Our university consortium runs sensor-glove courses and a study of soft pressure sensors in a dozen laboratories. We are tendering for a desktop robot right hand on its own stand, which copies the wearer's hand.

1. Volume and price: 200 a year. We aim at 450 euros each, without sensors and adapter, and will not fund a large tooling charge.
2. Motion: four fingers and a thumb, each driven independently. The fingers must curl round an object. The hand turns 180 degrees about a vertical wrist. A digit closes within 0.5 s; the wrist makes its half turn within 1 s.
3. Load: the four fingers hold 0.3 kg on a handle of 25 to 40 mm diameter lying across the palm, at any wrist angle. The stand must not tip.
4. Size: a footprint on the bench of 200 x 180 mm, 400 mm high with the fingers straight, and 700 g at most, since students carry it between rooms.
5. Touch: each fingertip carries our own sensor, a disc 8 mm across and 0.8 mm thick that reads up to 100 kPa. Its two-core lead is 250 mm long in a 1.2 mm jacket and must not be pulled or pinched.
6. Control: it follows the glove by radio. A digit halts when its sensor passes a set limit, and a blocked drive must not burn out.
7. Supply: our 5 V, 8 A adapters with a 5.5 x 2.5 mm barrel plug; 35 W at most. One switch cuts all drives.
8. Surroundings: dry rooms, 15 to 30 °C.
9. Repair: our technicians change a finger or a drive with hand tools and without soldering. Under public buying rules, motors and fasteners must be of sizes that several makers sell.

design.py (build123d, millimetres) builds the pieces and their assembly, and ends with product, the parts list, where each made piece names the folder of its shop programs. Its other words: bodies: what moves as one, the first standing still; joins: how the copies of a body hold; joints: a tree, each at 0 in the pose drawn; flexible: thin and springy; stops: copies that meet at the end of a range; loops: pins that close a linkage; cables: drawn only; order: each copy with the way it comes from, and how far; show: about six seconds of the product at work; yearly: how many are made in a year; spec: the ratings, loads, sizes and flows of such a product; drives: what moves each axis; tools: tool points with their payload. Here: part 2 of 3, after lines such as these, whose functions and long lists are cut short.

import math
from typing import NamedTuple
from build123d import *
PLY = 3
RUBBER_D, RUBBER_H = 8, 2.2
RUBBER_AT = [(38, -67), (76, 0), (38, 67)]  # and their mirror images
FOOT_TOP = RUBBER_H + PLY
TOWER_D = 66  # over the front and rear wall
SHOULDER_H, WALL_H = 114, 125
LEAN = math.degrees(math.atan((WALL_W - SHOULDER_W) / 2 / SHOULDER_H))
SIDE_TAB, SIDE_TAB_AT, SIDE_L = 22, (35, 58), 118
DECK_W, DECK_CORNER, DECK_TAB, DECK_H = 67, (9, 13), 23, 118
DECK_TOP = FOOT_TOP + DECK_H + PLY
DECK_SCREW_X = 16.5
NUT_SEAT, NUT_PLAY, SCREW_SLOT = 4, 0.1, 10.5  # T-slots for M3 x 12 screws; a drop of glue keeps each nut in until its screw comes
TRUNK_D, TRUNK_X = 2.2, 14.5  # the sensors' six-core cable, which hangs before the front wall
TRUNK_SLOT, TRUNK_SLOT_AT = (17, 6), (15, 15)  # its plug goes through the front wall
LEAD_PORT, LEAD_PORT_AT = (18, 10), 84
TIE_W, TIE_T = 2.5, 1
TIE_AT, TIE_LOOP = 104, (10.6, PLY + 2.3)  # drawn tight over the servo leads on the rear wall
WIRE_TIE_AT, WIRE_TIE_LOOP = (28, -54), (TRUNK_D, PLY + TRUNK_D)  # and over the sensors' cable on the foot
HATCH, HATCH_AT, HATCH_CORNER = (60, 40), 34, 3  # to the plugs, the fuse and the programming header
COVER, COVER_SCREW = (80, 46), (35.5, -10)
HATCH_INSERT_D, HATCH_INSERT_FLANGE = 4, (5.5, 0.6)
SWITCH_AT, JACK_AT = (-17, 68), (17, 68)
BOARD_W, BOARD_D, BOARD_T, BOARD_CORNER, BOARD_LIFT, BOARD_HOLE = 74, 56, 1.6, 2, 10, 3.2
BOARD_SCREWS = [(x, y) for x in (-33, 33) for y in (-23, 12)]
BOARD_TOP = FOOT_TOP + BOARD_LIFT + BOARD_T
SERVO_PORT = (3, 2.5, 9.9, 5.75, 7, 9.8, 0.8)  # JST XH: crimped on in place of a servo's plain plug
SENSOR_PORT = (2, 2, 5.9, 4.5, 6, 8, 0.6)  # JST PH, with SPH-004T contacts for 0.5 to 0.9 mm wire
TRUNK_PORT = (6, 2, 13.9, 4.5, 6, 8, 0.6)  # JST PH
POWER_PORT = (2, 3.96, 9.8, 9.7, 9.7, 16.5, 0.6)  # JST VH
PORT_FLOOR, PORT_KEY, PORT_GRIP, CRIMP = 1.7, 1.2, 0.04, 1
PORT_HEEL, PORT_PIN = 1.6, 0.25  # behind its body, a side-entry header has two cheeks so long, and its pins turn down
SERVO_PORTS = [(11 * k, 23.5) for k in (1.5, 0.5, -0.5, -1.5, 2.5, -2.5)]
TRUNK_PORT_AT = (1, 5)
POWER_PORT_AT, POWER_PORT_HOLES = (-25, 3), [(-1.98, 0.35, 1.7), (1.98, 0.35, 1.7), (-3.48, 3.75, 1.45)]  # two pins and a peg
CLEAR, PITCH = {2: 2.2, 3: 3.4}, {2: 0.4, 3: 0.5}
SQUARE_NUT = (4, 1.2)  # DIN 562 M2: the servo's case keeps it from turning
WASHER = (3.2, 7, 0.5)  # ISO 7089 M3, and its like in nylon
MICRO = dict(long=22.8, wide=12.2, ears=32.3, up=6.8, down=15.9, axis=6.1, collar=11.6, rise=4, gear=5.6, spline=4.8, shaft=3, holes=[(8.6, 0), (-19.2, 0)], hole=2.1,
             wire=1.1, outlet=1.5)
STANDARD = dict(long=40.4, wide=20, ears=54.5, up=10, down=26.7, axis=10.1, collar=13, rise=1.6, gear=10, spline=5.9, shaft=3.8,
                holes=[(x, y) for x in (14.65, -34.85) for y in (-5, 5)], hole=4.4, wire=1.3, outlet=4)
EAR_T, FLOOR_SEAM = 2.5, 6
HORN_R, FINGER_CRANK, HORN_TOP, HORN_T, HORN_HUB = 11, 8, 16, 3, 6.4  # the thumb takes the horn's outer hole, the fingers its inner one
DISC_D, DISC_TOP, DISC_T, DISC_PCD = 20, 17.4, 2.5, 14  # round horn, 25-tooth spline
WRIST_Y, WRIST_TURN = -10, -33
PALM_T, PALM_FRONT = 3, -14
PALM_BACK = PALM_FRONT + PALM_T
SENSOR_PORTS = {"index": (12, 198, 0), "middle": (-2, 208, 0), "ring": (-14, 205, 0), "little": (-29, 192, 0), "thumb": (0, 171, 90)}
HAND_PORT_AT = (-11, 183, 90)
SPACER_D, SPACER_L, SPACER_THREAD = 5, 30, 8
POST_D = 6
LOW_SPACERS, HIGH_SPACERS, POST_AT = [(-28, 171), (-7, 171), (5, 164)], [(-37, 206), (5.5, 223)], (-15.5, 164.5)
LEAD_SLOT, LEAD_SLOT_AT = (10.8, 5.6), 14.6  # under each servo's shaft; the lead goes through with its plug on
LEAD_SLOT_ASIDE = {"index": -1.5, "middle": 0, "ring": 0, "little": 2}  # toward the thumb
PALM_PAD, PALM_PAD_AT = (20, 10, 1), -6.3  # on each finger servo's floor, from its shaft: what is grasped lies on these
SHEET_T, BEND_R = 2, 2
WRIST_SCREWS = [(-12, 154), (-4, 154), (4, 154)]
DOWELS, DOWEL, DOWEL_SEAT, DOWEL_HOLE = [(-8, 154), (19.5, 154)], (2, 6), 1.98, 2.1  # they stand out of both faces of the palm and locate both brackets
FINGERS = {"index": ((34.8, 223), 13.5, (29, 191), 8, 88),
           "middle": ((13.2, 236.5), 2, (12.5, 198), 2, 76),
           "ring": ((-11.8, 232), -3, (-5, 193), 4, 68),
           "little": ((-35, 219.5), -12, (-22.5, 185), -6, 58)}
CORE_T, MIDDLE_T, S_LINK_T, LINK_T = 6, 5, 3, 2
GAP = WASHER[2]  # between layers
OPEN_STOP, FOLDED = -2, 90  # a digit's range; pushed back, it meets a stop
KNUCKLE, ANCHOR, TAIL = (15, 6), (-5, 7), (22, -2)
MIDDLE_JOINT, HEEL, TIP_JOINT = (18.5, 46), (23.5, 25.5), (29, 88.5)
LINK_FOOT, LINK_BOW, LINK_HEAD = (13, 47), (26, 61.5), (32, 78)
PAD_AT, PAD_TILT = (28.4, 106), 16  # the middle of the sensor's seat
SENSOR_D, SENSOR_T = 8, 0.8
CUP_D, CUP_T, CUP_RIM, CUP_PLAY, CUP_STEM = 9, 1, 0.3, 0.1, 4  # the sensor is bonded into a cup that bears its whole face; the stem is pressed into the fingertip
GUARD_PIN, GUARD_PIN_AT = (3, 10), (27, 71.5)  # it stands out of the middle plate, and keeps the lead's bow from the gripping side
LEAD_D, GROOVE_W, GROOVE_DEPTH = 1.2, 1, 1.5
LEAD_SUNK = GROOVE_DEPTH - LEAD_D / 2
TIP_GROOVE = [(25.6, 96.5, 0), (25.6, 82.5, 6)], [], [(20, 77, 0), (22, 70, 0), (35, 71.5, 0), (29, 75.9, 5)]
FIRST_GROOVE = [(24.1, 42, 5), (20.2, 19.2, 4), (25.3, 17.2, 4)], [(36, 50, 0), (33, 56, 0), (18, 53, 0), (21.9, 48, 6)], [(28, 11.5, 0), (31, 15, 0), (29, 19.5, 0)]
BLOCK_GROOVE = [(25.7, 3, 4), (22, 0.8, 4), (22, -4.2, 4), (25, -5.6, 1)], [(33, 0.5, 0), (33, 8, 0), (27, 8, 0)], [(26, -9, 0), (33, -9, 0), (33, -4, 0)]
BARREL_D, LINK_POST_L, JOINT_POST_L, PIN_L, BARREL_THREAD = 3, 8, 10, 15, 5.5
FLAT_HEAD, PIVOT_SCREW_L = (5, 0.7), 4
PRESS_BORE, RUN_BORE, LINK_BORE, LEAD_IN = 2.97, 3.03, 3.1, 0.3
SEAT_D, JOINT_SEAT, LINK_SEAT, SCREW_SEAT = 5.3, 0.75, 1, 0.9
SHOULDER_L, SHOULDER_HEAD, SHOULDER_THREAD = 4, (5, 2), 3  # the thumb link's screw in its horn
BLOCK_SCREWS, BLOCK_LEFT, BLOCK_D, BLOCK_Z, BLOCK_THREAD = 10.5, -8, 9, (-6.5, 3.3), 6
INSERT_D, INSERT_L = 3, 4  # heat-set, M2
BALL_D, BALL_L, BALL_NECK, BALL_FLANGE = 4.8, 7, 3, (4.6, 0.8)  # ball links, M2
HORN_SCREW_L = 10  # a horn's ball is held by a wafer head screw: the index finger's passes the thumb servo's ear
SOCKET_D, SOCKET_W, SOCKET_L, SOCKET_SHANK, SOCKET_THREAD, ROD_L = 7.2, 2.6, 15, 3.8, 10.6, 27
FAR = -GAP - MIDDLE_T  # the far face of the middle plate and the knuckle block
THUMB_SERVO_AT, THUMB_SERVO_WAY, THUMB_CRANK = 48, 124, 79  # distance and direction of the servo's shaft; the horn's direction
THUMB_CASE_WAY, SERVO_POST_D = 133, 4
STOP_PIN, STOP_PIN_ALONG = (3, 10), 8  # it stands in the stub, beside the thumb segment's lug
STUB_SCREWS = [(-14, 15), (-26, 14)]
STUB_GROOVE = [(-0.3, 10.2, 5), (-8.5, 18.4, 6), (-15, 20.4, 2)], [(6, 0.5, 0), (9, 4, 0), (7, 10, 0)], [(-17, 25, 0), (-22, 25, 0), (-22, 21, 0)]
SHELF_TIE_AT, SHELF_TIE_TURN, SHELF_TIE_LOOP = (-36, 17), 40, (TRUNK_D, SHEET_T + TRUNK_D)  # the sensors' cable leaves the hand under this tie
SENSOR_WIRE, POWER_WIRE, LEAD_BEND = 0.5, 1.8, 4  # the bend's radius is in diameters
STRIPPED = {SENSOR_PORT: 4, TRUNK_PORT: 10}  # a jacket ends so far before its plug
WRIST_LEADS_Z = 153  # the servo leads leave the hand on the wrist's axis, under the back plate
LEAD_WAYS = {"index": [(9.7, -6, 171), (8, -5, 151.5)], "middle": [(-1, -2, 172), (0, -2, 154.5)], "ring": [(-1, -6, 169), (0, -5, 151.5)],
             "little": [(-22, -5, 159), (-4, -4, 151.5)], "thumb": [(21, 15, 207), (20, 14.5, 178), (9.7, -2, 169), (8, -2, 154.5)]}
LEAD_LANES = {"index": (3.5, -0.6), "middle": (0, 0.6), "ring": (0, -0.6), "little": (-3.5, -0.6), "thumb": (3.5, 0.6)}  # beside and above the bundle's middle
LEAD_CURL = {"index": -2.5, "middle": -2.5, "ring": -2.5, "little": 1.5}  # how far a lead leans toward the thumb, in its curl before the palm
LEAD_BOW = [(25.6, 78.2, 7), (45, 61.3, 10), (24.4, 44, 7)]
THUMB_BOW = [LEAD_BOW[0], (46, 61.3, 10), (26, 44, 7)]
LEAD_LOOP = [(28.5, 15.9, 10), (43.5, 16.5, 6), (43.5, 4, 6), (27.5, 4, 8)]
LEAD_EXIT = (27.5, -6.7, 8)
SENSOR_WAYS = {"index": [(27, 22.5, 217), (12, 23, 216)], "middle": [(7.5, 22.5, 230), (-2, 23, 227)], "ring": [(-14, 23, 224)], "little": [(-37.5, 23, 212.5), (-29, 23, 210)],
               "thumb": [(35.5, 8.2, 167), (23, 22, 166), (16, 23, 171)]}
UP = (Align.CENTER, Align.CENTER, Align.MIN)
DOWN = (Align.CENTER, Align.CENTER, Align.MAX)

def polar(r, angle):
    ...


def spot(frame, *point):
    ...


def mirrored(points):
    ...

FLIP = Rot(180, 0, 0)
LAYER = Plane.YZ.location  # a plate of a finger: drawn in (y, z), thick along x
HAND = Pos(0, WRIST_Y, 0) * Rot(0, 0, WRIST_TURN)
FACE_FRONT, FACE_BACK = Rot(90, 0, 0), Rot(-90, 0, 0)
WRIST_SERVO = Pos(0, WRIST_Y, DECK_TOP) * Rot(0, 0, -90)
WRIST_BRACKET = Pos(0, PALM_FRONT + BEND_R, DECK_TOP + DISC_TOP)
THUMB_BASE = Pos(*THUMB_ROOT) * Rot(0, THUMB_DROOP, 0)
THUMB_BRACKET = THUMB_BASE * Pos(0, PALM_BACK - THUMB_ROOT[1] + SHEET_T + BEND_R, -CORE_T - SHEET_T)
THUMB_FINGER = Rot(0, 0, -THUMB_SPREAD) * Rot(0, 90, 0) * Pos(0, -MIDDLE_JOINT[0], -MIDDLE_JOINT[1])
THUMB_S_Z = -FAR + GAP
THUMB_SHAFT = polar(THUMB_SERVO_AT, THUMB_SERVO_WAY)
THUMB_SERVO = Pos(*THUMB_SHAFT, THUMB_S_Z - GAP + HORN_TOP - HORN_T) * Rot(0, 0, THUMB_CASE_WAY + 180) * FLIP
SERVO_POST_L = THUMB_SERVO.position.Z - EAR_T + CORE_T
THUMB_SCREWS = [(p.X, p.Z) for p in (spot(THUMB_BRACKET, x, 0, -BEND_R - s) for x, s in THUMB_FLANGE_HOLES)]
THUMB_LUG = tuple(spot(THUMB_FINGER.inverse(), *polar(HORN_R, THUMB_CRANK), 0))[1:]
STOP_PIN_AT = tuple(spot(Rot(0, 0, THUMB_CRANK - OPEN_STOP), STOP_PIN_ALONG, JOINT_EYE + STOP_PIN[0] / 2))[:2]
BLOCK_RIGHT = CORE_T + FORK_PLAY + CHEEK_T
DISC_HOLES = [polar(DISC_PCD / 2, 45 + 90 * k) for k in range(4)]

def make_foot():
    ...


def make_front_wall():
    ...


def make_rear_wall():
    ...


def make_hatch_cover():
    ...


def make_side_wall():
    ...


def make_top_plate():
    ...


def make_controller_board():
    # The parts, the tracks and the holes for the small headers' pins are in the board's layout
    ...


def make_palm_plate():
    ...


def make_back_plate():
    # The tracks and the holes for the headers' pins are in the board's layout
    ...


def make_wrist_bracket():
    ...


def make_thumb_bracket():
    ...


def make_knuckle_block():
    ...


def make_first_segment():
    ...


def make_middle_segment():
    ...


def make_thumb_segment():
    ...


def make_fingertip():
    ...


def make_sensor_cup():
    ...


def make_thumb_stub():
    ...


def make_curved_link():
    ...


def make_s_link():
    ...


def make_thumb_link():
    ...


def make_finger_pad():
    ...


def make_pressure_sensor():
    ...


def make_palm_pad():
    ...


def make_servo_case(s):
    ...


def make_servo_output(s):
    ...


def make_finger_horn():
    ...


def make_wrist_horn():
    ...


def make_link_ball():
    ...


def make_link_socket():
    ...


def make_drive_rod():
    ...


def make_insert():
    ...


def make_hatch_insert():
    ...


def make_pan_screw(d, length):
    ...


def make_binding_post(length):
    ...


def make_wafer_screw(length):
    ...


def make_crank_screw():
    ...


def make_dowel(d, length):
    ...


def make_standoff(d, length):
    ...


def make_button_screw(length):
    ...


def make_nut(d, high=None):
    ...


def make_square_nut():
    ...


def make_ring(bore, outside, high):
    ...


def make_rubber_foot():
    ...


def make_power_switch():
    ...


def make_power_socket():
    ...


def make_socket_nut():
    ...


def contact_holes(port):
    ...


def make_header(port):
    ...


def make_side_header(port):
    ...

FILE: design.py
def make_plug(port):
    _, _, long, wide, high, mated, wall = port
    with BuildPart() as plug:
        with Locations((0, 0, PORT_FLOOR)):
            Box(long - 2 * wall + PORT_GRIP, wide - 2 * wall + PORT_GRIP, mated - PORT_FLOOR, align=UP)
            Box(PORT_KEY, wide / 2, high - PORT_FLOOR, align=(Align.CENTER, Align.MIN, Align.MIN))
        if port != POWER_PORT:
            with Locations((0, 0, mated)):
                Box(long, wide - 2 * wall + PORT_GRIP, 1, align=DOWN)  # rim to pull by
        chamfer(plug.faces().sort_by(Axis.Z)[0].edges(), LEAD_IN)
        contact_holes(port)
    return plug.part


def make_cable_tie(loop):
    with BuildPart() as tie:
        with BuildSketch():
            RectangleRounded(loop[0] + 2 * TIE_T, loop[1] + 2 * TIE_T, 1.2)
            with Locations((0, -loop[1] / 2)):
                Rectangle(4.5, 3.8, align=(Align.CENTER, Align.MAX))  # ratchet head
            Rectangle(*loop, mode=Mode.SUBTRACT)
        extrude(amount=TIE_W / 2, both=True)
    return tie.part


# ---------------------------------------------------------------- where the copies lie
def on_palm(at, y, facing):
    return HAND * Pos(at[0], y, at[1]) * facing


def in_layer(frame, x, at):
    return frame * Pos(x, *at) * LAYER


FINGER = [HAND * Pos(at[0], PALM_FRONT, at[1]) * Rot(0, fan, 0) for at, fan, *_ in FINGERS.values()]
THUMB = HAND * THUMB_BASE
DIGIT = FINGER + [THUMB * THUMB_FINGER]
NAMES = [*FINGERS, "thumb"]
SERVO = [on_palm(at, PALM_BACK, FACE_BACK) * Rot(0, 0, 90 + lean) for _, _, at, lean, _ in FINGERS.values()] + [THUMB * THUMB_SERVO]
HORN = [on_palm(at, PALM_BACK, FACE_BACK) * Rot(0, 0, low) for _, _, at, _, low in FINGERS.values()] + [SERVO[4] * Rot(0, 0, THUMB_CASE_WAY - 180 - THUMB_CRANK)]
HORN_BALL = [horn * Pos(FINGER_CRANK, 0, HORN_TOP + BALL_L / 2) for horn in HORN[:4]]
TAIL_BALL = [in_layer(finger, CORE_T + BALL_L / 2, TAIL) for finger in FINGER]
PAD = [digit * Pos(CORE_T / 2, *PAD_AT) * Rot(90 - PAD_TILT, 0, 0) for digit in DIGIT]
THUMB_LINK = THUMB * Pos(*THUMB_SHAFT, THUMB_S_Z) * Pos(*polar(HORN_R, THUMB_CRANK)) * Rot(0, 0, THUMB_SERVO_WAY + 180)


def toward(frame, *way):
    return spot(frame, *way) - frame.position


def socket_place(ball, other):
    """A socket on its ball, with its shank toward the other ball."""
    along = (other.position - ball.position).normalized()
    stud = toward(ball, 0, 0, 1)
    return Plane(ball.position, along, stud - along * stud.dot(along)).location


HORN_SOCKET = [socket_place(a, b) for a, b in zip(HORN_BALL, TAIL_BALL)]
TAIL_SOCKET = [socket_place(b, a) for a, b in zip(HORN_BALL, TAIL_BALL)]
ROD = [s * Pos(((a.position - b.position).length + ROD_L) / 2, 0, 0) * Rot(0, 90, 0) for s, a, b in zip(HORN_SOCKET, HORN_BALL, TAIL_BALL)]

# Each pivot: the body that holds its post, the face that the barrel stands out of, and that plate's thickness
JOINT_PIVOTS, LINK_PIVOTS = {}, {}
for name, digit in zip(NAMES, DIGIT):
    first, middle = "palm" if name == "thumb" else f"{name} first segment", f"{name} middle segment"
    JOINT_PIVOTS[name, "joint"] = (middle, in_layer(digit, -GAP, MIDDLE_JOINT), MIDDLE_T)
    JOINT_PIVOTS[name, "tip"] = (middle, in_layer(digit, -GAP, TIP_JOINT), MIDDLE_T)
    LINK_PIVOTS[name, "heel"] = (middle, in_layer(digit, FAR, THUMB_LUG if name == "thumb" else HEEL) * FLIP, MIDDLE_T)
    LINK_PIVOTS[name, "foot"] = (first, in_layer(digit, CORE_T, LINK_FOOT), CORE_T)
    LINK_PIVOTS[name, "head"] = (f"{name} fingertip", in_layer(digit, CORE_T, LINK_HEAD), CORE_T)
    if name != "thumb":
        LINK_PIVOTS[name, "anchor"] = ("palm", in_layer(digit, FAR, ANCHOR) * FLIP, MIDDLE_T)
PIVOTS = JOINT_PIVOTS | LINK_PIVOTS
POSTS = {key: face * Pos(0, 0, (JOINT_SEAT if key in JOINT_PIVOTS else LINK_SEAT) - plate) * FLIP for key, (_, face, plate) in PIVOTS.items()}
PIVOT_SCREWS = {key: post * Pos(0, 0, -(JOINT_POST_L if key in JOINT_PIVOTS else LINK_POST_L)) * FLIP for key, post in POSTS.items()}
KNUCKLE_PINS = [in_layer(finger, BLOCK_RIGHT, KNUCKLE) for finger in FINGER]
CRANK = HORN[4] * Pos(HORN_R, 0, HORN_TOP - HORN_T) * FLIP

BACK_PLATE_Y = PALM_BACK + SPACER_L
BACK_FACE = BACK_PLATE_Y + BOARD_T
EARS = [servo * Pos(*hole) for servo in SERVO[:4] for hole in MICRO["holes"]]
BRIGHT_EAR = 5  # the ring finger's upper one
THUMB_EARS = [SERVO[4] * Pos(*hole) for hole in MICRO["holes"]]
WRIST_EARS = [WRIST_SERVO * Pos(*hole) for hole in STANDARD["holes"]]
FRONT_WALL = Pos(0, PLY - TOWER_D / 2, FOOT_TOP) * FACE_FRONT
REAR_WALL = Rot(0, 0, 180) * FRONT_WALL
SIDE_WALLS = [Rot(0, 0, turn) * Pos(SIDE_TAB_AT[0], 0, FOOT_TOP + SIDE_TAB_AT[1]) * Rot(0, -LEAN, 0) * LAYER * Pos(0, 0, -PLY / 2) for turn in (0, 180)]
# The outer face at each T-slot screw, with z outward
TOWER_SCREWS = [wall * Pos(x, DECK_H + PLY / 2, PLY) for wall in (FRONT_WALL, REAR_WALL) for x in (-DECK_SCREW_X, DECK_SCREW_X)]
TOWER_SCREWS += [Pos(0, side * (TOWER_D - PLY) / 2, RUBBER_H) * FLIP for side in (-1, 1)]
COVER_SCREWS = [REAR_WALL * Pos(0, HATCH_AT) * Pos(*at) for at in mirrored([COVER_SCREW])]
SWITCH, JACK = REAR_WALL * Pos(*SWITCH_AT, PLY), REAR_WALL * Pos(*JACK_AT, PLY)
SERVO_HEADERS = [Pos(*at, BOARD_TOP) for at in SERVO_PORTS]
*SENSOR_HEADERS, HAND_HEADER = [HAND * Pos(x, BACK_FACE + SENSOR_PORT[3] / 2, z) * Rot(0, turn, 0) for x, z, turn in (*SENSOR_PORTS.values(), HAND_PORT_AT)]
TRUNK_HEADER, POWER_HEADER = Pos(*TRUNK_PORT_AT, BOARD_TOP), Pos(*POWER_PORT_AT, BOARD_TOP)
SHELF_TIE = THUMB * Pos(*SHELF_TIE_AT, -CORE_T) * Rot(0, 0, SHELF_TIE_TURN)
RUBBERS = [Pos(*at, RUBBER_H) for at in mirrored(RUBBER_AT)]

if __name__ == "__main__":
    side_wall, rubber_foot, board_spacer = make_side_wall(), make_rubber_foot(), make_nut(3, BOARD_LIFT)
    knuckle_block, first_segment, middle_segment = make_knuckle_block(), make_first_segment(), make_middle_segment()
    fingertip, curved_link, s_link, finger_pad, sensor = make_fingertip(), make_curved_link(), make_s_link(), make_finger_pad(), make_pressure_sensor()
    knuckle_pin, joint_post, link_post = make_binding_post(PIN_L), make_binding_post(JOINT_POST_L), make_binding_post(LINK_POST_L)
    pivot_screw, horn_screw, washer, dowel = make_wafer_screw(PIVOT_SCREW_L), make_wafer_screw(HORN_SCREW_L), make_ring(*WASHER), make_dowel(*DOWEL)
    spacer, servo_post = make_standoff(SPACER_D, SPACER_L), make_standoff(SERVO_POST_D, SERVO_POST_L)
    servo_header, sensor_header, servo_plug, sensor_plug = make_header(SERVO_PORT), make_side_header(SENSOR_PORT), make_plug(SERVO_PORT), make_plug(SENSOR_PORT)
    trunk_plug, sensor_cup, guard_pin, palm_pad = make_plug(TRUNK_PORT), make_sensor_cup(), make_dowel(*GUARD_PIN), make_palm_pad()
    servo_case, servo_output, finger_horn = make_servo_case(MICRO), make_servo_output(MICRO), make_finger_horn()
    link_ball, link_socket, drive_rod, insert = make_link_ball(), make_link_socket(), make_drive_rod(), make_insert()
    m2x5, m2x8, m2x12, m2_nut, m3_nut = make_pan_screw(2, 5), make_pan_screw(2, 8), make_pan_screw(2, 12), make_nut(2), make_nut(3)
    m3x5, m3x6, m3x8, m3x12 = make_button_screw(5), make_button_screw(6), make_button_screw(8), make_button_screw(12)
    square_nut, hatch_insert = make_square_nut(), make_hatch_insert()
    assembly = Compound(children=[
        Pos(0, 0, RUBBER_H) * make_foot(),  # Foot-1
        *[place * rubber_foot for place in RUBBERS],  # Rubber foot
        FRONT_WALL * make_front_wall(),  # Front wall-1
        REAR_WALL * make_rear_wall(),  # Rear wall-1
        *[place * side_wall for place in SIDE_WALLS],  # Side wall
        Pos(0, 0, DECK_TOP - PLY) * make_top_plate(),  # Top plate-1
        *[place * m3x12 for place in TOWER_SCREWS],  # Tower screw
        *[place * Pos(0, 0, -PLY - NUT_SEAT) * FLIP * m3_nut for place in TOWER_SCREWS],  # Tower nut
        SWITCH * make_power_switch(),  # Power switch-1
        JACK * make_power_socket(),  # Power socket-1
        JACK * Pos(0, 0, -PLY) * make_socket_nut(),  # Socket nut-1
        Pos(0, TOWER_D / 2 - PLY + TIE_LOOP[1] / 2, FOOT_TOP + TIE_AT) * make_cable_tie(TIE_LOOP),  # Cable tie-1
        Pos(*WIRE_TIE_AT, RUBBER_H + WIRE_TIE_LOOP[1] / 2) * FACE_BACK * make_cable_tie(WIRE_TIE_LOOP),  # Wire tie-1
        REAR_WALL * Pos(0, HATCH_AT, PLY) * make_hatch_cover(),  # Hatch cover-1
        *[place * hatch_insert for place in COVER_SCREWS],  # Hatch insert
        *[place * Pos(0, 0, 2 * PLY) * m3x6 for place in COVER_SCREWS],  # Hatch screw
        Pos(0, 0, BOARD_TOP - BOARD_T) * make_controller_board(),  # Controller board-1
        *[place * servo_header for place in SERVO_HEADERS],  # Servo header
        *[place * servo_plug for place in SERVO_HEADERS],  # Servo plug
        TRUNK_HEADER * make_header(TRUNK_PORT),  # Trunk header-1
        *[place * trunk_plug for place in (TRUNK_HEADER, HAND_HEADER)],  # Trunk plug
        POWER_HEADER * make_header(POWER_PORT),  # Power header-1
        POWER_HEADER * make_plug(POWER_PORT),  # Power plug-1
        *[Pos(*at, FOOT_TOP) * board_spacer for at in BOARD_SCREWS],  # Board spacer
        *[Pos(*at, RUBBER_H) * FLIP * m3x8 for at in BOARD_SCREWS],  # Foot screw
        *[Pos(*at, BOARD_TOP) * m3x6 for at in BOARD_SCREWS],  # Board screw
        WRIST_SERVO * make_servo_case(STANDARD),  # Wrist servo-1
        WRIST_SERVO * make_servo_output(STANDARD),  # Wrist servo output-1
        HAND * Pos(0, 0, DECK_TOP) * make_wrist_horn(),  # Wrist horn-1
        *[ear * Pos(0, 0, EAR_T) * m3x8 for ear in WRIST_EARS],  # Wrist servo screw
        *[ear * Pos(0, 0, -PLY) * FLIP * m3_nut for ear in WRIST_EARS],  # Wrist servo nut
        HAND * WRIST_BRACKET * make_wrist_bracket(),  # Wrist bracket-1
        *[HAND * Pos(*at, DECK_TOP + DISC_TOP + SHEET_T) * m3x5 for at in DISC_HOLES],  # Disc screw
        on_palm((0, 0), PALM_BACK, FACE_FRONT) * make_palm_plate(),  # Palm plate-1
        on_palm((0, 0), BACK_PLATE_Y, FACE_BACK) * Rot(0, 0, 180) * make_back_plate(),  # Back plate-1
        HAND_HEADER * make_side_header(TRUNK_PORT),  # Hand header-1
        *[place * sensor_header for place in SENSOR_HEADERS],  # Sensor header
        *[place * sensor_plug for place in SENSOR_HEADERS],  # Sensor plug
        *[on_palm(at, PALM_FRONT - SHEET_T, FACE_FRONT) * m2x5 for at in WRIST_SCREWS],  # Bracket screw
        *[on_palm(at, PALM_FRONT - SHEET_T, FACE_FRONT) * m2x8 for at in THUMB_SCREWS],  # Thumb bracket screw
        *[on_palm(at, PALM_FRONT + (PALM_T - DOWEL[1]) / 2, FACE_BACK) * dowel for at in DOWELS],  # Palm dowel
        *[on_palm(at, PALM_BACK, FACE_BACK) * spacer for at in LOW_SPACERS + HIGH_SPACERS],  # Spacer
        *[ear * Pos(0, 0, EAR_T) * servo_post for ear in THUMB_EARS],  # Servo post
        on_palm(POST_AT, PALM_BACK, FACE_BACK) * make_ring(3, POST_D, SPACER_L),  # Palm post-1
        on_palm(POST_AT, PALM_FRONT, FACE_FRONT) * washer,  # Post washer-1
        on_palm(POST_AT, PALM_FRONT - WASHER[2], FACE_FRONT) * m3x8,  # Post screw-1
        on_palm(POST_AT, BACK_FACE, FACE_BACK) * m3x8,  # Post screw-2
        *[finger * Pos(x, 0, 0) * FACE_FRONT * m2x8 for finger in FINGER for x in (-BLOCK_SCREWS / 2, BLOCK_SCREWS / 2)],  # Knuckle screw
        *[on_palm(at, PALM_FRONT, FACE_FRONT) * m2x8 for at in LOW_SPACERS],  # Palm screw
        EARS[BRIGHT_EAR] * Pos(0, 0, -PALM_T) * FLIP * m2x8,  # Palm screw-4
        *[on_palm(at, PALM_FRONT, FACE_FRONT) * m2x8 for at in HIGH_SPACERS],  # Spacer screw
        *[on_palm(at, BACK_FACE, FACE_BACK) * m2x8 for at in LOW_SPACERS + HIGH_SPACERS],  # Back plate screw
        *[servo * servo_case for servo in SERVO],  # Micro servo
        *[servo * servo_output for servo in SERVO],  # Micro servo output
        *[servo * Pos(PALM_PAD_AT, 0, -MICRO["down"]) * FLIP * palm_pad for servo in SERVO[:4]],  # Palm pad
        *[horn * finger_horn for horn in HORN],  # Servo horn
        *[ear * Pos(0, 0, -PALM_T) * FLIP * m2x8 for k, ear in enumerate(EARS) if k != BRIGHT_EAR],  # Servo screw
        *[ear * FLIP * m2x8 for ear in THUMB_EARS],  # Servo screw
        *[ear * Pos(0, 0, EAR_T) * square_nut for ear in EARS],  # Servo nut
        *[finger * knuckle_block for finger in FINGER],  # Knuckle block
        *[in_layer(finger, CORE_T, TAIL) * insert for finger in FINGER],  # Insert
        *[place * knuckle_pin for place in KNUCKLE_PINS],  # Knuckle pin
        *[in_layer(finger, 0, KNUCKLE) * first_segment for finger in FINGER],  # First segment
        *[in_layer(finger, FAR, MIDDLE_JOINT) * middle_segment for finger in FINGER],  # Middle segment
        *[in_layer(digit, 0, TIP_JOINT) * fingertip for digit in DIGIT],  # Fingertip
        *[in_layer(digit, CORE_T + GAP, LINK_FOOT) * curved_link for digit in DIGIT],  # Curved link
        *[in_layer(finger, FAR - GAP - S_LINK_T, ANCHOR) * s_link for finger in FINGER],  # S link
        *[in_layer(digit, FAR, GUARD_PIN_AT) * guard_pin for digit in DIGIT],  # Guard pin
        *[place * sensor_cup for place in PAD],  # Sensor cup
        *[place * sensor for place in PAD],  # Pressure sensor
        *[place * finger_pad for place in PAD],  # Finger pad
        *[POSTS[key] * joint_post for key in JOINT_PIVOTS],  # Joint post
        *[POSTS[key] * link_post for key in LINK_PIVOTS],  # Link post
        *[face * washer for _, face, _ in PIVOTS.values()],  # Thrust washer
        *[PIVOT_SCREWS[key] * pivot_screw for key in JOINT_PIVOTS],  # Joint screw
        *[PIVOT_SCREWS[key] * pivot_screw for key in LINK_PIVOTS],  # Pivot screw
        *[place * Pos(0, 0, -PIN_L) * FLIP * pivot_screw for place in KNUCKLE_PINS],  # Pin screw
        CRANK * washer,  # Crank washer-1
        CRANK * Pos(0, 0, SHOULDER_L) * make_crank_screw(),  # Crank screw-1
        *[place * link_ball for place in HORN_BALL + TAIL_BALL],  # Link ball
        *[place * link_socket for place in HORN_SOCKET + TAIL_SOCKET],  # Link socket
        *[place * drive_rod for place in ROD],  # Drive rod
        *[place * Pos(SOCKET_L, 0, 0) * Rot(0, 90, 0) * m2_nut for place in HORN_SOCKET + TAIL_SOCKET],  # Rod nut
        *[ball * Pos(0, 0, BALL_L / 2) * horn_screw for ball in HORN_BALL],  # Horn ball screw
        *[ball * Pos(0, 0, BALL_L / 2) * m2x12 for ball in TAIL_BALL],  # Tail ball screw
        HAND * THUMB_BRACKET * make_thumb_bracket(),  # Thumb bracket-1
        THUMB * Pos(0, 0, -CORE_T) * make_thumb_stub(),  # Thumb stub-1
        THUMB * Pos(*STOP_PIN_AT, -CORE_T) * make_dowel(*STOP_PIN),  # Stop pin-1
        *[THUMB * Pos(*at) * washer for at in STUB_SCREWS],  # Stub washer
        *[THUMB * Pos(*at, WASHER[2]) * link_post for at in STUB_SCREWS],  # Stub post
        *[THUMB * Pos(*at, -CORE_T - SHEET_T) * FLIP * pivot_screw for at in STUB_SCREWS],  # Stub screw
        SHELF_TIE * Pos(0, 0, SHELF_TIE_LOOP[1] / 2 - SHEET_T) * FACE_FRONT * make_cable_tie(SHELF_TIE_LOOP),  # Shelf tie-1
        *[ear * Pos(0, 0, EAR_T + SERVO_POST_L + SHEET_T) * m2x8 for ear in THUMB_EARS],  # Shelf screw
        in_layer(DIGIT[4], FAR, MIDDLE_JOINT) * make_thumb_segment(),  # Thumb segment-1
        THUMB_LINK * make_thumb_link(),  # Thumb link-1
    ])


# ---------------------------------------------------------------- bodies, joints and order of assembly
def xyz(vector):
    return [round(v, 4) for v in vector]


def way(frame, *direction):
    return xyz(toward(frame, *direction))


def some(piece, *numbers):
    return [f"{piece}-{n}" for n in numbers]


def first_few(piece, count):
    return some(piece, *range(1, count + 1))


def pivot(key):
    """The post, the washer and the screw of a pivot."""
    n = list(PIVOTS).index(key) + 1
    if key in JOINT_PIVOTS:
        return f"Joint post-{n}", f"Thrust washer-{n}", f"Joint screw-{n}"
    return f"Link post-{n - len(JOINT_PIVOTS)}", f"Thrust washer-{n}", f"Pivot screw-{n - len(JOINT_PIVOTS)}"


def aside(name, steps, *coming):
    """A group that is built on the bench, and then put in."""
    return [{"group": name, "steps": steps}, put("@" + name, *coming)]


def led(copies, frame, *moves):
    """Put in by several straight moves, given from its place outward."""
    return {**put(copies), "path": [way(frame, *move) for move in moves]}


def put(copies, frame=None, direction=(0, 0, 1), travel=15):
    return {"put": [copies] if isinstance(copies, str) else copies, **({"from": way(frame, *direction), "travel": travel} if frame is not None else {})}


def hinge(name, on, moves, place, **more):
    return {"name": name, "type": "hinge", "on": on, "moves": moves, "at": xyz(place.position), "axis": way(place, 0, 0, 1), **more}


def pin(between, place):
    return {"between": between, "at": xyz(place.position), "axis": way(place, 0, 0, 1)}


WORLD = Location()
FRONT, BACK, NEAR_SIDE, FAR_SIDE, ABOVE, BELOW = (0, -1, 0), (0, 1, 0), (1, 0, 0), (-1, 0, 0), (0, 0, 1), (0, 0, -1)
FOLD = [OPEN_STOP, FOLDED]
bodies = {"pedestal": [],
          "palm": ["Wrist servo output-1", "Wrist horn-1", "Wrist bracket-1", "Palm plate-1", "Back plate-1", "Palm post-1", "Post washer-1", "Thumb bracket-1", "Thumb stub-1",
                   "Stop pin-1", "Shelf tie-1", "Hand header-1", "Trunk plug-2",
                   *[copy for piece, count in {"Disc screw": 4, "Bracket screw": 3, "Thumb bracket screw": 2, "Palm dowel": 2, "Spacer": 5, "Servo post": 2, "Post screw": 2, "Knuckle screw": 8,
                                               "Palm screw": 4, "Spacer screw": 2, "Back plate screw": 5, "Micro servo": 5, "Servo screw": 9, "Servo nut": 8, "Knuckle block": 4, "Knuckle pin": 4,
                                               "Pin screw": 4, "Palm pad": 4, "Sensor header": 5, "Sensor plug": 5, "Shelf screw": 2, "Stub post": 2, "Stub washer": 2,
                                               "Stub screw": 2}.items() for copy in first_few(piece, count)]]}
joints = [hinge("wrist", "pedestal", "palm", WRIST_SERVO * Pos(0, 0, DISC_TOP), range=[-90 - WRIST_TURN, 90 - WRIST_TURN])]
drives = [{"joint": "wrist", "by": ["Wrist servo-1", "Wrist servo output-1"], "rated": 0.3, "peak": 0.85, "speed": 300}]
loops, stops, presses, digit_steps = [], [], [], []

for n, (name, digit) in enumerate(zip(NAMES, DIGIT), 1):
    thumb = name == "thumb"
    first, middle, tip = "palm" if thumb else f"{name} first segment", f"{name} middle segment", f"{name} fingertip"
    curved, bent, horn, rod = f"{name} curved link", f"{name} S link", f"{name} horn", f"{name} rod"
    first_copy, middle_copy, bent_copy = ("Thumb stub-1", "Thumb segment-1", "Thumb link-1") if thumb else (f"First segment-{n}", f"Middle segment-{n}", f"S link-{n}")
    tip_copy, block_copy, servo = f"Fingertip-{n}", f"Knuckle block-{n}", [f"Micro servo-{n}", f"Micro servo output-{n}"]
    posts, washers, screws = ({key[1]: pivot(key)[k] for key in PIVOTS if key[0] == name} for k in range(3))
    holders = {"joint": middle_copy, "tip": middle_copy, "heel": middle_copy, "foot": first_copy, "head": tip_copy, "anchor": block_copy}
    presses += [(post, holders[which]) for which, post in posts.items()] + [(f"Guard pin-{n}", middle_copy), (f"Sensor cup-{n}", tip_copy)]
    touch = [f"Sensor cup-{n}", f"Pressure sensor-{n}", f"Finger pad-{n}"]
    bodies |= {middle: [middle_copy, f"Guard pin-{n}"], tip: [tip_copy, *touch], curved: [f"Curved link-{n}"], bent: [bent_copy],
               horn: [f"Micro servo output-{n}", f"Servo horn-{n}"]}
    # A servo has 180 degrees, of which a finger takes 140 and the thumb 90; the hinge follows the digit and is given no range of its own
    joints.append(hinge(f"{name} servo", "palm", horn, HORN[n - 1] * Pos(0, 0, HORN_TOP)))
    if thumb:
        bodies[horn] += ["Crank washer-1", "Crank screw-1"]
        joints += [hinge("thumb root", "palm", middle, in_layer(digit, 0, MIDDLE_JOINT), range=FOLD), hinge("thumb S link", horn, bent, CRANK)]
        stops.append({"joint": "thumb root", "at": OPEN_STOP, "between": [middle_copy, "Stop pin-1"]})
        # The servo drives it through a parallelogram of horn, link and lug, at 1 to 1
        drives.append({"joint": "thumb root", "by": servo, "rated": 0.09, "peak": 0.27, "speed": 450})
        presses += [(copy, first_copy) for copy in ("Stop pin-1", *first_few("Stub post", 2))]
        fitted = [put(first_few("Stub washer", 2), digit, FAR_SIDE), put(["Stop pin-1", *first_few("Stub post", 2)], digit, FAR_SIDE)]
    else:
        bodies |= {first: [first_copy, f"Insert-{n}", f"Link ball-{n + 4}", f"Tail ball screw-{n}"], rod: [f"Drive rod-{n}", *some("Link socket", n, n + 4), *some("Rod nut", n, n + 4)]}
        bodies[horn] += [f"Link ball-{n}", f"Horn ball screw-{n}"]
        joints += [hinge(f"{name} knuckle", "palm", first, in_layer(digit, CORE_T / 2, KNUCKLE), range=FOLD),
                   hinge(f"{name} middle joint", first, middle, in_layer(digit, 0, MIDDLE_JOINT)),
                   hinge(f"{name} S link", "palm", bent, in_layer(digit, FAR, ANCHOR)),
                   {"name": f"{name} rod", "type": "ball", "on": horn, "moves": rod, "at": xyz(HORN_BALL[n - 1].position), "axis": way(HORN_BALL[n - 1], 0, 0, 1)}]
        loops.append({"between": [rod, first], "type": "ball", "at": xyz(TAIL_BALL[n - 1].position)})
        stops.append({"joint": f"{name} knuckle", "at": OPEN_STOP, "between": [first_copy, block_copy]})
        # Horn, rod and tail gear the servo down by 1.33 at least, and by 1.5 to 2 in a grasp; the torques are those where the leverage is least, less a tenth for friction
        drives.append({"joint": f"{name} knuckle", "by": servo, "rated": 0.12, "peak": 0.36, "speed": 300})
        # The insert is melted in with a hot tip
        presses += [(f"Insert-{n}", first_copy), (f"Knuckle pin-{n}", block_copy)]
        fitted = [put(f"Insert-{n}", digit, NEAR_SIDE)]
    joints += [hinge(f"{name} tip joint", middle, tip, in_layer(digit, 0, TIP_JOINT)), hinge(f"{name} curved link", first, curved, PIVOTS[name, "foot"][1])]
    loops += [pin([bent, middle], PIVOTS[name, "heel"][1]), pin([curved, tip], PIVOTS[name, "head"][1])]

    # Each plate gets its posts first; the digit is then stacked on the middle plate. The sensor's lead is pressed into each groove before its plate goes on
    steps = [put(middle_copy), put([posts["joint"], posts["tip"]], digit, FAR_SIDE), put([posts["heel"], f"Guard pin-{n}"], digit, NEAR_SIDE),
             put([washers["joint"], washers["tip"]], digit, NEAR_SIDE),
             *aside(f"{name} base", [put(first_copy), put(posts["foot"], digit, FAR_SIDE), *fitted], digit, NEAR_SIDE), put(screws["joint"], digit, NEAR_SIDE),
             *aside(f"{name} end", [put(tip_copy), put(posts["head"], digit, FAR_SIDE), *[put(copy, PAD[n - 1]) for copy in touch]], digit, NEAR_SIDE),
             put(screws["tip"], digit, NEAR_SIDE), put([washers["foot"], washers["head"]], digit, NEAR_SIDE), put(f"Curved link-{n}", digit, NEAR_SIDE),
             put([screws["foot"], screws["head"]], digit, NEAR_SIDE)]
    if thumb:
        onto_horn = [(0, 0, 0.5), (*polar(15, THUMB_CRANK - 45), 0)]
        steps += [put(washers["heel"], digit, FAR_SIDE),
                  *aside("thumb drive", [put([*servo, "Servo horn-5"]), led("Crank washer-1", THUMB, *onto_horn), led(bent_copy, THUMB, *onto_horn), put("Crank screw-1", THUMB, ABOVE, 35)], THUMB),
                  put(screws["heel"], digit, FAR_SIDE), put(first_few("Servo post", 2), THUMB, BELOW, 30), put(some("Servo screw", 8, 9), THUMB, ABOVE, 25),
                  put("Thumb bracket-1", THUMB, BELOW), put(first_few("Stub screw", 2) + first_few("Shelf screw", 2), THUMB, BELOW)]
    else:
        steps += [*aside(f"{name} block", [put(block_copy), put(posts["anchor"], digit, NEAR_SIDE)], digit, FRONT, 30),
                  put(f"Knuckle pin-{n}", digit, NEAR_SIDE, 20), put(f"Pin screw-{n}", digit, FAR_SIDE),
                  put([washers["anchor"], washers["heel"]], digit, FAR_SIDE), put(bent_copy, digit, FAR_SIDE), put([screws["anchor"], screws["heel"]], digit, FAR_SIDE)]
    digit_steps.append({"group": name, "steps": steps})
for key, (body, *_) in PIVOTS.items():
    bodies[body] += pivot(key)

# Each servo is swung into its window, lead first, and gets its horn once it is centred; the steps put both in together and straight
hand_steps = [put("Palm plate-1"), put(first_few("Palm dowel", 2), HAND, BACK)]
for n in (1, 2, 3, 4):
    hand_steps.append(put([f"Micro servo-{n}", f"Micro servo output-{n}", f"Servo horn-{n}"], HAND, BACK, 35))
    for k, out in ((2 * n - 1, 8), (2 * n, -3)):  # the nut is slid along the ear, against the case, and its screw comes from below
        hand_steps += [led(f"Servo nut-{k}", SERVO[n - 1], (out, 0, 0), (0, 0, 20)), put("Palm screw-4" if k == BRIGHT_EAR + 1 else f"Servo screw-{k - (k > BRIGHT_EAR)}", HAND, FRONT, 25)]
for n in (4, 3, 2, 1):  # from the little finger on, so that the driver reaches each tail ball
    hand_steps += [digit_steps[n - 1], put("@" + NAMES[n - 1], FINGER[n - 1], ABOVE, 35), put(some("Knuckle screw", 2 * n - 1, 2 * n), HAND, FRONT),
                   *aside(f"{NAMES[n - 1]} rod", [put(f"Drive rod-{n}"), put(f"Rod nut-{n}", ROD[n - 1], BELOW), put(f"Rod nut-{n + 4}", ROD[n - 1], ABOVE),
                                                  put([f"Link socket-{n}", f"Link ball-{n}"], ROD[n - 1], BELOW),
                                                  put([f"Link socket-{n + 4}", f"Link ball-{n + 4}"], ROD[n - 1], ABOVE)], HAND, BACK, 20),
                   put(f"Horn ball screw-{n}", HAND, BACK), put(f"Tail ball screw-{n}", FINGER[n - 1], NEAR_SIDE)]
for n, screw in enumerate(first_few("Palm screw", 3) + first_few("Spacer screw", 2), 1):
    hand_steps += [put(f"Spacer-{n}", HAND, BACK, 30), put(screw, HAND, FRONT)]
hand_steps += [put("Palm post-1", HAND, BACK, 30), put("Post washer-1", HAND, FRONT), put("Post screw-1", HAND, FRONT), put(first_few("Palm pad", 4), HAND, FRONT)]
PORTS = [(f"{use} header-{n}", f"{use} plug-{n}") for use, count in [("Servo", 6), ("Trunk", 1), ("Power", 1)] for n in range(1, count + 1)]
HAND_PORTS = [*zip(first_few("Sensor header", 5), first_few("Sensor plug", 5)), ("Hand header-1", "Trunk plug-2")]
tower_steps = [put("Top plate-1"), put(["Wrist servo-1", "Wrist servo output-1", "Wrist horn-1"], WORLD, ABOVE, 35), put(first_few("Wrist servo screw", 4), WORLD),
               put(first_few("Wrist servo nut", 4), WORLD, BELOW, 30), put(first_few("Tower nut", 4), WORLD), put("Front wall-1", WORLD, FRONT), put(some("Tower screw", 1, 2), WORLD, FRONT),
               put(first_few("Side wall", 2), WORLD, BACK, 70),
               *aside("rear wall", [put("Rear wall-1"), put(["Power switch-1", "Power socket-1"], WORLD, BACK, 25),
                                    put(["Socket nut-1", *first_few("Hatch insert", 2)], WORLD, FRONT, 20)], WORLD, BACK, 25),
               put(some("Tower screw", 3, 4), WORLD, BACK), put("Tower nut-5", WORLD, FRONT), put("Tower nut-6", WORLD, BACK)]
order = [put("Foot-1"), put(first_few("Rubber foot", len(RUBBERS)), WORLD, BELOW),
         *[step for n in (1, 2, 3, 4) for step in (put(f"Board spacer-{n}", WORLD), put(f"Foot screw-{n}", WORLD, BELOW))],
         *aside("board", [put("Controller board-1"), put([header for header, _ in PORTS], WORLD)], WORLD), put(first_few("Board screw", 4), WORLD),
         *aside("tower", tower_steps, WORLD, ABOVE, 40), put(some("Tower screw", 5, 6), WORLD, BELOW),
         put("Wrist bracket-1", WORLD), put(first_few("Disc screw", 4), WORLD),
         {"group": "hand", "steps": hand_steps}, led("@hand", HAND, (0, 2, 0), (0, 0, 25)), put(first_few("Bracket screw", 3), HAND, FRONT),
         digit_steps[4], led("@thumb", THUMB, (0, 2, 0), (90, 0, 0)), put(first_few("Thumb bracket screw", 2), HAND, FRONT),
         {"group": "back", "steps": [put("Back plate-1"), put([header for header, _ in HAND_PORTS], HAND, BACK)]}, led("@back", HAND, (0, 2, 0), (-70, 0, 0)),
         put([*first_few("Back plate screw", 5), "Post screw-2"], HAND, BACK),
         *[put(plug, header, ABOVE, 8) for (_, plug), header in zip(HAND_PORTS, [*SENSOR_HEADERS, HAND_HEADER])], {"put": ["Shelf tie-1"], "in_place": "tied"},
         # The pedestal's plugs are pushed home through the hatch, the far row first; the sensors' cable comes in by the front wall's slot
         led("Power plug-1", WORLD, (0, 0, 10), (4, 0, 0), (0, 40, 0)), led("Trunk plug-1", WORLD, (0, 0, 10), (0, 40, 0)),
         *[led(f"Servo plug-{n}", WORLD, (0, 0, 12), (-x / 5, 0, 0), (0, 20, 0)) for n, (x, _) in enumerate(SERVO_PORTS, 1)],
         {"put": ["Cable tie-1", "Wire tie-1"], "in_place": "tied"}, put("Hatch cover-1", WORLD, BACK), put(first_few("Hatch screw", 2), WORLD, BACK)]


# ---------------------------------------------------------------- leads
def laid(body, frame, *corners, side=(1, 0, 0), row=0, bend=LEAD_BEND):
    """Corners of a cable's way. A ribbon's cores lie apart toward side; in a bundle it lies row cores off the middle."""
    return [(body, spot(frame, *corner), toward(frame, *side), row, bend) for corner in corners]


def cable(d, finish, corners, shift=0, pitch=None):
    """A cable laid round corners; as a core of a ribbon it lies shift cores to the side, and spreads to the plug's pitch at its end."""
    legs = [b[1] - a[1] for a, b in zip(corners, corners[1:])]
    ends = [(0, 0, 0)]
    for k in range(1, len(legs)):
        reach = corners[k][-1] * d * math.tan(math.radians(legs[k - 1].get_angle(legs[k])) / 2)
        ends += [(k, k - 1, -reach), (k, k, reach)]
    through = []
    for k, leg, reach in ends + [(len(legs), len(legs) - 1, 0)]:
        body, point, side, row, _ = corners[k]
        along, off = legs[leg].normalized(), Vector()
        if shift:
            side = (side - along * side.dot(along)).normalized()
            off = side * shift * (pitch if k == len(legs) else d) + side.cross(along) * row * d
        through.append([body, xyz(point + along * reach + off), xyz(along)])
    return {"d": d, "finish": finish, "through": through}


def into(header, port, x=0, rise=10, body="pedestal"):
    """Down into a plug, to its crimped contact."""
    return laid(body, header, (x, 0, port[5] + rise), (x, 0, port[5] - CRIMP))


def pins(port):
    return [(k - (port[0] - 1) / 2) * port[1] for k in range(port[0])]


def contacts(header, port, body="pedestal"):
    onward = [(0, -PORT_PIN), (-port[3] / 2, -PORT_PIN)] if body == "palm" else [(0, 0)]
    return [cable(port[1] / 4, "nickel", laid(body, header, (x, 0, port[5] - CRIMP), *[(x, *at) for at in onward], bend=3)) for x in pins(port)]


def jacket_end(body, header, port):
    return laid(body, header, (0, 0, port[5] + STRIPPED[port]))


def stripped_cores(body, header, port):
    """From the jacket's end, the cores spread to their crimps."""
    return [{"d": SENSOR_WIRE, "finish": "black rubber", "through": [[body, xyz(spot(header, at, 0, port[5] + z)), way(header, 0, 0, -1)] for at, z in ((x / 8, STRIPPED[port]), (x, 0), (x, -CRIMP))]}
            for x in pins(port)]


def in_plane(body, frame, x, corners):
    """A sensor's lead round corners (y, z, radius) in one layer of a digit."""
    return [laid(body, frame, (x, y, z), bend=radius / LEAD_D)[0] for y, z, radius in corners]


def servo_lead(servo, corners, header, sleeve=None):
    cores = {-1: "#4a3222 rubber", 0: "#b5502a rubber", 1: "#e09040 rubber"}  # ground, 5 V, pulse
    return [cable(servo["wire"], sleeve or colour, corners + into(header, SERVO_PORT), core, SERVO_PORT[1]) for core, colour in cores.items()]


cables = []
REAR = TOWER_D / 2
for n, (name, digit) in enumerate(zip(NAMES, DIGIT)):
    # The servo's ribbon: through the palm, out along the wrist's axis, in a loop over the rear wall, under the tie and in at the port
    outlet, (lane, layer) = MICRO["outlet"] - MICRO["down"], LEAD_LANES[name]
    on_wall, in_port = REAR + 2 * abs(layer) + layer, FOOT_TOP + LEAD_PORT_AT - 1 - layer
    if name == "thumb":
        out = [(0, MICRO["axis"] - 1.4, outlet), (0, 11, outlet), (0, 11, outlet - 10.5)]
    else:
        out = [(0, MICRO["axis"] - 1.2, outlet + 0.6), (LEAD_CURL[name] / 2, 9.2, outlet - 5), (LEAD_CURL[name], 16.6, outlet - 5), (LEAD_SLOT_ASIDE[name], LEAD_SLOT_AT - 0.5, 5.5)]
    corners = laid("palm", SERVO[n] * Rot(0, 0, -90), *out) + laid("palm", HAND, *LEAD_WAYS[name])
    corners += laid("pedestal", WORLD, (lane, REAR + 14 + layer, WRIST_LEADS_Z + layer), (lane, on_wall, FOOT_TOP + TIE_AT + 10),
                    (lane, on_wall, in_port), (lane, 20 + layer, in_port), (lane, 20 + layer, 55))
    cables += servo_lead(MICRO, corners, SERVO_HEADERS[n], "black rubber" if name == "thumb" else None)  # the thumb's is sleeved: it passes the index finger's rod

    # The sensor's lead: from under the pad through the fingertip's groove, and in one bow past both outer joints; no bend that works is tighter than five diameters
    tip, middle, first, across = f"{name} fingertip", f"{name} middle segment", f"{name} first segment", LEAD_SUNK - CORE_T / 2
    jacket = (across, -CUP_D / 2 - 2, SENSOR_T - LEAD_D / 2)
    for x in (across - SENSOR_WIRE / 2, across + SENSOR_WIRE / 2):
        cables.append(cable(SENSOR_WIRE, "black rubber", laid(tip, PAD[n], (x, -math.sqrt(SENSOR_D**2 / 4 - x**2), SENSOR_T - SENSOR_WIRE / 2), (x, *jacket[1:]))))
    corners = laid(tip, PAD[n], jacket) + in_plane(tip, digit, LEAD_SUNK, [(*TIP_GROOVE[0][0][:2], 6), LEAD_BOW[0]])
    if name == "thumb":
        corners += in_plane(middle, digit, LEAD_SUNK, THUMB_BOW[1:2]) + in_plane("palm", digit, LEAD_SUNK, THUMB_BOW[2:])
        corners += laid("palm", THUMB, *[(x, y, -LEAD_SUNK) for x, y, _ in STUB_GROOVE[0][1:]], bend=5)
    else:  # down the first segment, in a loop behind the knuckle, and round the groove of the block's arm
        corners += in_plane(middle, digit, LEAD_SUNK, LEAD_BOW[1:2]) + in_plane(first, digit, LEAD_SUNK, [LEAD_BOW[2], FIRST_GROOVE[0][1], *LEAD_LOOP[:2]])
        corners += in_plane("palm", digit, FAR + LEAD_SUNK, [*LEAD_LOOP[2:], *BLOCK_GROOVE[0][1:3], LEAD_EXIT])
    corners += laid("palm", HAND, *SENSOR_WAYS[name], bend=3.2) + jacket_end("palm", SENSOR_HEADERS[n], SENSOR_PORT)
    cables += [cable(LEAD_D, "black rubber", corners), *stripped_cores("palm", SENSOR_HEADERS[n], SENSOR_PORT), *contacts(SENSOR_HEADERS[n], SENSOR_PORT, "palm")]

# The sensors' cable, with a plug at each end: round the back plate's edge, under the shelf's tie, round the palm's edge and down the pedestal's front,
# with a loop on the foot that pays out as the wrist turns; then under the foot's tie and in by the front wall's slot
ON_FOOT, SLOT_X, SLOT_Z = FOOT_TOP + TRUNK_D / 2, TRUNK_SLOT_AT[0] + 5, FOOT_TOP + TRUNK_SLOT_AT[1]
corners = jacket_end("palm", HAND_HEADER, TRUNK_PORT) + laid("palm", HAND_HEADER, (0, 0, 26), bend=3.2) + laid("palm", SHELF_TIE, (0, 8, TRUNK_D / 2), (0, -25, TRUNK_D / 2), bend=3.2)
corners += laid("pedestal", WORLD, (TRUNK_X, -REAR - 3.5, FOOT_TOP + WALL_H + 1), (TRUNK_X, -REAR - 10, ON_FOOT), (TRUNK_X - 3, -70, ON_FOOT), (WIRE_TIE_AT[0], -70, ON_FOOT),
                (WIRE_TIE_AT[0], WIRE_TIE_AT[1] + 6, ON_FOOT), (SLOT_X, -REAR - 4, SLOT_Z), (SLOT_X, 11 - REAR, SLOT_Z), (SLOT_X, -14, 44), (*TRUNK_PORT_AT, 44), bend=3.2)
cables += [cable(TRUNK_D, "black rubber", corners + jacket_end("pedestal", TRUNK_HEADER, TRUNK_PORT)), *contacts(HAND_HEADER, TRUNK_PORT, "palm"),
           *stripped_cores("palm", HAND_HEADER, TRUNK_PORT), *stripped_cores("pedestal", TRUNK_HEADER, TRUNK_PORT)]

# Inside the pedestal: the wrist servo's ribbon, and the supply by way of the switch
outlet, end = STANDARD["outlet"] - STANDARD["down"], -STANDARD["axis"]
cables += servo_lead(STANDARD, laid("pedestal", WRIST_SERVO * Rot(0, 0, 90), (0, end + 1.4, outlet), (0, end - 6, outlet), (0, end - 6, outlet - 12)), SERVO_HEADERS[5])
cables += [cable(POWER_WIRE, "red rubber", laid("pedestal", JACK, (0, 0, -18.5), (0, 0, -30)) + laid("pedestal", SWITCH, (3.5, 0, -30), (3.5, 0, -17))),
           cable(POWER_WIRE, "red rubber", laid("pedestal", SWITCH, (-3.5, 0, -17), (-3.5, 0, -40)) + into(POWER_HEADER, POWER_PORT, POWER_PORT[1] / 2, 14)),
           cable(POWER_WIRE, "black rubber", laid("pedestal", JACK, (0, -4, -18.5), (0, -4, -27)) + into(POWER_HEADER, POWER_PORT, -POWER_PORT[1] / 2, 9))]
for headers, port in [(SERVO_HEADERS, SERVO_PORT), ([TRUNK_HEADER], TRUNK_PORT), ([POWER_HEADER], POWER_PORT)]:
    cables += [contact for header in headers for contact in contacts(header, port)]


# ---------------------------------------------------------------- parts list
def made(folder, material, finish, **more):
    return {"folder": folder, "material": material, "finish": finish, **more}


def thread(d, start, end, male=False, pitch=None):
    return {"male": male, "d": d, "pitch": pitch or PITCH[d], "from": list(start), "to": list(end)}


def steel(name, finish, grams, *threads):
    return {"bought": name, "material": "steel", "finish": finish, "grams": grams, "threads": list(threads)}


def locking_screw(kind, d, length, finish, grams):
    return steel(f"{kind} screw M{d} x {length} with nylon locking patch", finish, grams, thread(d, (0, 0, 0), (0, 0, -length), True))


def binding_post(length, grams):
    return steel(f"binding post M2, barrel {BARREL_D} h8 x {length}, flat head {FLAT_HEAD[0]}, black nickel", DARK, grams, thread(2, (0, 0, -length), (0, 0, BARREL_THREAD - length)))


def standoff(d, length, grams):
    return {"bought": f"aluminium round standoff M2 x {length}, female-female, outside {d}", "material": "aluminium", "finish": ANODISED, "grams": grams,
            "threads": [thread(2, (0, 0, 0), (0, 0, SPACER_THREAD)), thread(2, (0, 0, length), (0, 0, length - SPACER_THREAD))]}


WOOD, BLACK, GREY, BRIGHT, DARK = "#938d60 plywood", "#1b1c20 plastic", "#85878b plastic", "zinc steel", "blackened steel"
ANODISED = "#1b1c20 anodised aluminium"
MICRO_SERVO = "hobby servo micro 14 g, metal gears, 0.3 N m, 5 V, with potentiometer and 400 mm lead"  # cut to length and crimped
WRIST_SERVO_NAME = "hobby servo standard 55 g, metal gears, 1 N m, 5 V, with potentiometer"
BALL_LINK = "ball link M2, 4.8 mm ball with flange"
SOCKET_NAME = "DC panel socket 5.5 x 2.5 mm with nut, M12 neck with two flats, 24 V 10 A"
HANDLE_D, HANDLE_Z, PAD_FORCE = 32, 203, 4
CLOSED = {drive["joint"]: FOLD[1] for drive in drives[1:5]}
OPEN = {drive["joint"]: 0 for drive in drives[1:]}

product = {
    "name": "Five-finger robot hand on a pedestal",
    "yearly": 200,
    "pieces": {
        "Foot": made("foot", "plywood", WOOD),
        "Front wall": made("front_wall", "plywood", WOOD),
        "Rear wall": made("rear_wall", "plywood", WOOD),
        "Hatch cover": made("hatch_cover", "plywood", WOOD),
        "Side wall": made("side_wall", "plywood", WOOD),
        "Top plate": made("top_plate", "plywood", WOOD),
        "Controller board": made("controller_board", "FR4", "green"),
        "Wrist bracket": made("wrist_bracket", "aluminium 5052-H32", ANODISED),
        "Thumb bracket": made("thumb_bracket", "aluminium 5052-H32", ANODISED),
        "Palm plate": made("palm_plate", "aluminium 5052-H32", ANODISED),
        "Back plate": made("back_plate", "FR4", "black"),
        "Knuckle block": made("knuckle_block", "aluminium 6061-T6", ANODISED),
        "First segment": made("first_segment", "acetal (POM)", BLACK),
        "Middle segment": made("middle_segment", "acetal (POM)", BLACK),
        "Fingertip": made("fingertip", "acetal (POM)", BLACK),
        "Thumb stub": made("thumb_stub", "acetal (POM)", BLACK),
        "Thumb segment": made("thumb_segment", "acetal (POM)", BLACK),
        "Curved link": made("curved_link", "aluminium 5052-H32", "#77797d anodised aluminium"),
        "S link": made("s_link", "acetal (POM)", GREY),
        "Thumb link": made("thumb_link", "aluminium 5052-H32", "#85878b anodised aluminium"),
        "Finger pad": made("finger_pad", "silicone", "#26272b rubber"),
        "Sensor cup": made("sensor_cup", "aluminium 6061-T6", "aluminium"),
        # A laboratory makes this sensor's aerogel; it comes to the shop finished, with its lead, and is listed as bought
        "Pressure sensor": {"bought": "resistive pressure sensor 8 mm, graphene aerogel, 100 kPa, with 250 mm two-core lead of 0.04 mm strands in a 1.2 mm silicone jacket",
                            "material": "polyimide", "finish": "black plastic", "grams": 0.05},
        "Palm pad": {"bought": "self-adhesive rubber pad {} x {} x {}".format(*PALM_PAD), "material": "rubber", "finish": "#26272b rubber", "grams": 0.24},
        # The aluminium horns are sold apart, and each is held on its spline by a centre screw; horn and screw are listed with their servo
        "Micro servo": {"bought": MICRO_SERVO, "material": "pa6, glass-filled", "finish": "#26272c plastic", "grams": 13.1},
        "Micro servo output": {"bought": MICRO_SERVO, "material": "brass", "finish": "brass", "grams": 0.7},
        "Servo horn": {"bought": MICRO_SERVO, "material": "aluminium", "finish": ANODISED, "grams": 0.6,
                       "threads": [thread(2, (r, 0, HORN_TOP), (r, 0, HORN_TOP - HORN_T)) for r in (FINGER_CRANK, HORN_R)]},
        "Wrist servo": {"bought": WRIST_SERVO_NAME, "material": "pa6, glass-filled", "finish": "#26272c plastic", "grams": 53.8},
        "Wrist servo output": {"bought": WRIST_SERVO_NAME, "material": "brass", "finish": "brass", "grams": 1.2},
        "Wrist horn": {"bought": WRIST_SERVO_NAME, "material": "aluminium", "finish": ANODISED, "grams": 2.5,
                       "threads": [thread(3, (*at, DISC_TOP), (*at, DISC_TOP - DISC_T)) for at in DISC_HOLES]},
        "Link ball": {"bought": BALL_LINK, "material": "steel", "finish": "nickel", "grams": 0.35},
        "Link socket": {"bought": BALL_LINK, "material": "pa6", "finish": "black plastic", "grams": 0.2, "threads": [thread(2, (SOCKET_L, 0, 0), (SOCKET_L - SOCKET_THREAD, 0, 0))]},
        "Drive rod": {"bought": f"ROD M2x{ROD_L}", "finish": DARK},  # ordered cut to length
        "Servo nut": {"bought": "DIN 562 square nut M2", "material": "steel", "finish": BRIGHT, "grams": 0.12, "threads": [thread(2, (0, 0, 0), (0, 0, SQUARE_NUT[1]))]},
        "Spacer": standoff(SPACER_D, SPACER_L, 1.45),
        "Servo post": standoff(SERVO_POST_D, round(SERVO_POST_L), 0.6),
        "Palm post": {"bought": f"aluminium round spacer M3 x {SPACER_L}, threaded, outside {POST_D}", "material": "aluminium", "finish": ANODISED, "grams": 1.82,
                      "threads": [thread(3, (0, 0, 0), (0, 0, SPACER_L))]},
        "Board spacer": {"bought": f"hexagon standoff M3 x {BOARD_LIFT}, female-female, 5.5 across flats, brass", "material": "brass", "finish": "brass", "grams": 1.76,
                         "threads": [thread(3, (0, 0, 0), (0, 0, BOARD_LIFT))]},
        "Knuckle pin": binding_post(PIN_L, 0.8),
        "Joint post": binding_post(JOINT_POST_L, 0.52),
        **dict.fromkeys(("Link post", "Stub post"), binding_post(LINK_POST_L, 0.41)),
        **{name: locking_screw("wafer head", 2, PIVOT_SCREW_L, finish, 0.18)
           for name, finish in [("Pivot screw", BRIGHT), ("Joint screw", DARK), ("Pin screw", DARK), ("Stub screw", DARK)]},
        "Crank screw": steel(f"shoulder screw {BARREL_D} x {SHOULDER_L}, M2, with nylon locking patch", "nickel", 0.55,
                             thread(2, (0, 0, -SHOULDER_L), (0, 0, -SHOULDER_L - SHOULDER_THREAD), True)),
        "Horn ball screw": locking_screw("wafer head", 2, HORN_SCREW_L, BRIGHT, 0.32),
        "Tail ball screw": locking_screw("pan head", 2, 12, BRIGHT, 0.36),
        "Disc screw": locking_screw("button head", 3, 5, DARK, 0.42),
        **dict.fromkeys(("Thrust washer", "Crank washer"), {"bought": "NYLON M3", "finish": "black plastic"}),
        "Palm dowel": {"bought": "ISO2338 {}x{}".format(*DOWEL), "finish": DARK},
        "Stop pin": {"bought": "ISO2338 {}x{}".format(*STOP_PIN), "finish": DARK},
        "Guard pin": {"bought": "ISO2338 {}x{}".format(*GUARD_PIN), "finish": "steel"},
        "Insert": {"bought": f"INSERT M2x{INSERT_L}"},
        "Hatch insert": {"bought": "knurled press-in insert with flange, M3, for a 3 mm panel", "material": "brass", "finish": "brass", "grams": 0.2,
                         "threads": [thread(3, (0, 0, PLY), (0, 0, -HATCH_INSERT_FLANGE[1]))]},
        "Power switch": {"bought": "rocker switch 21 x 15, 1-pole, 10 A, for a 3 mm panel", "material": "pa6", "finish": "black plastic", "grams": 4},
        "Power socket": {"bought": SOCKET_NAME, "material": "pa6, glass-filled", "finish": "black plastic", "grams": 2.6, "threads": [thread(12, (0, 0, -14), (0, 0, 0), True, 1)]},
        "Socket nut": {"bought": SOCKET_NAME, "material": "brass, nickel-plated", "finish": "nickel", "grams": 2, "threads": [thread(12, (0, 0, -4.3), (0, 0, 0), False, 1)]},
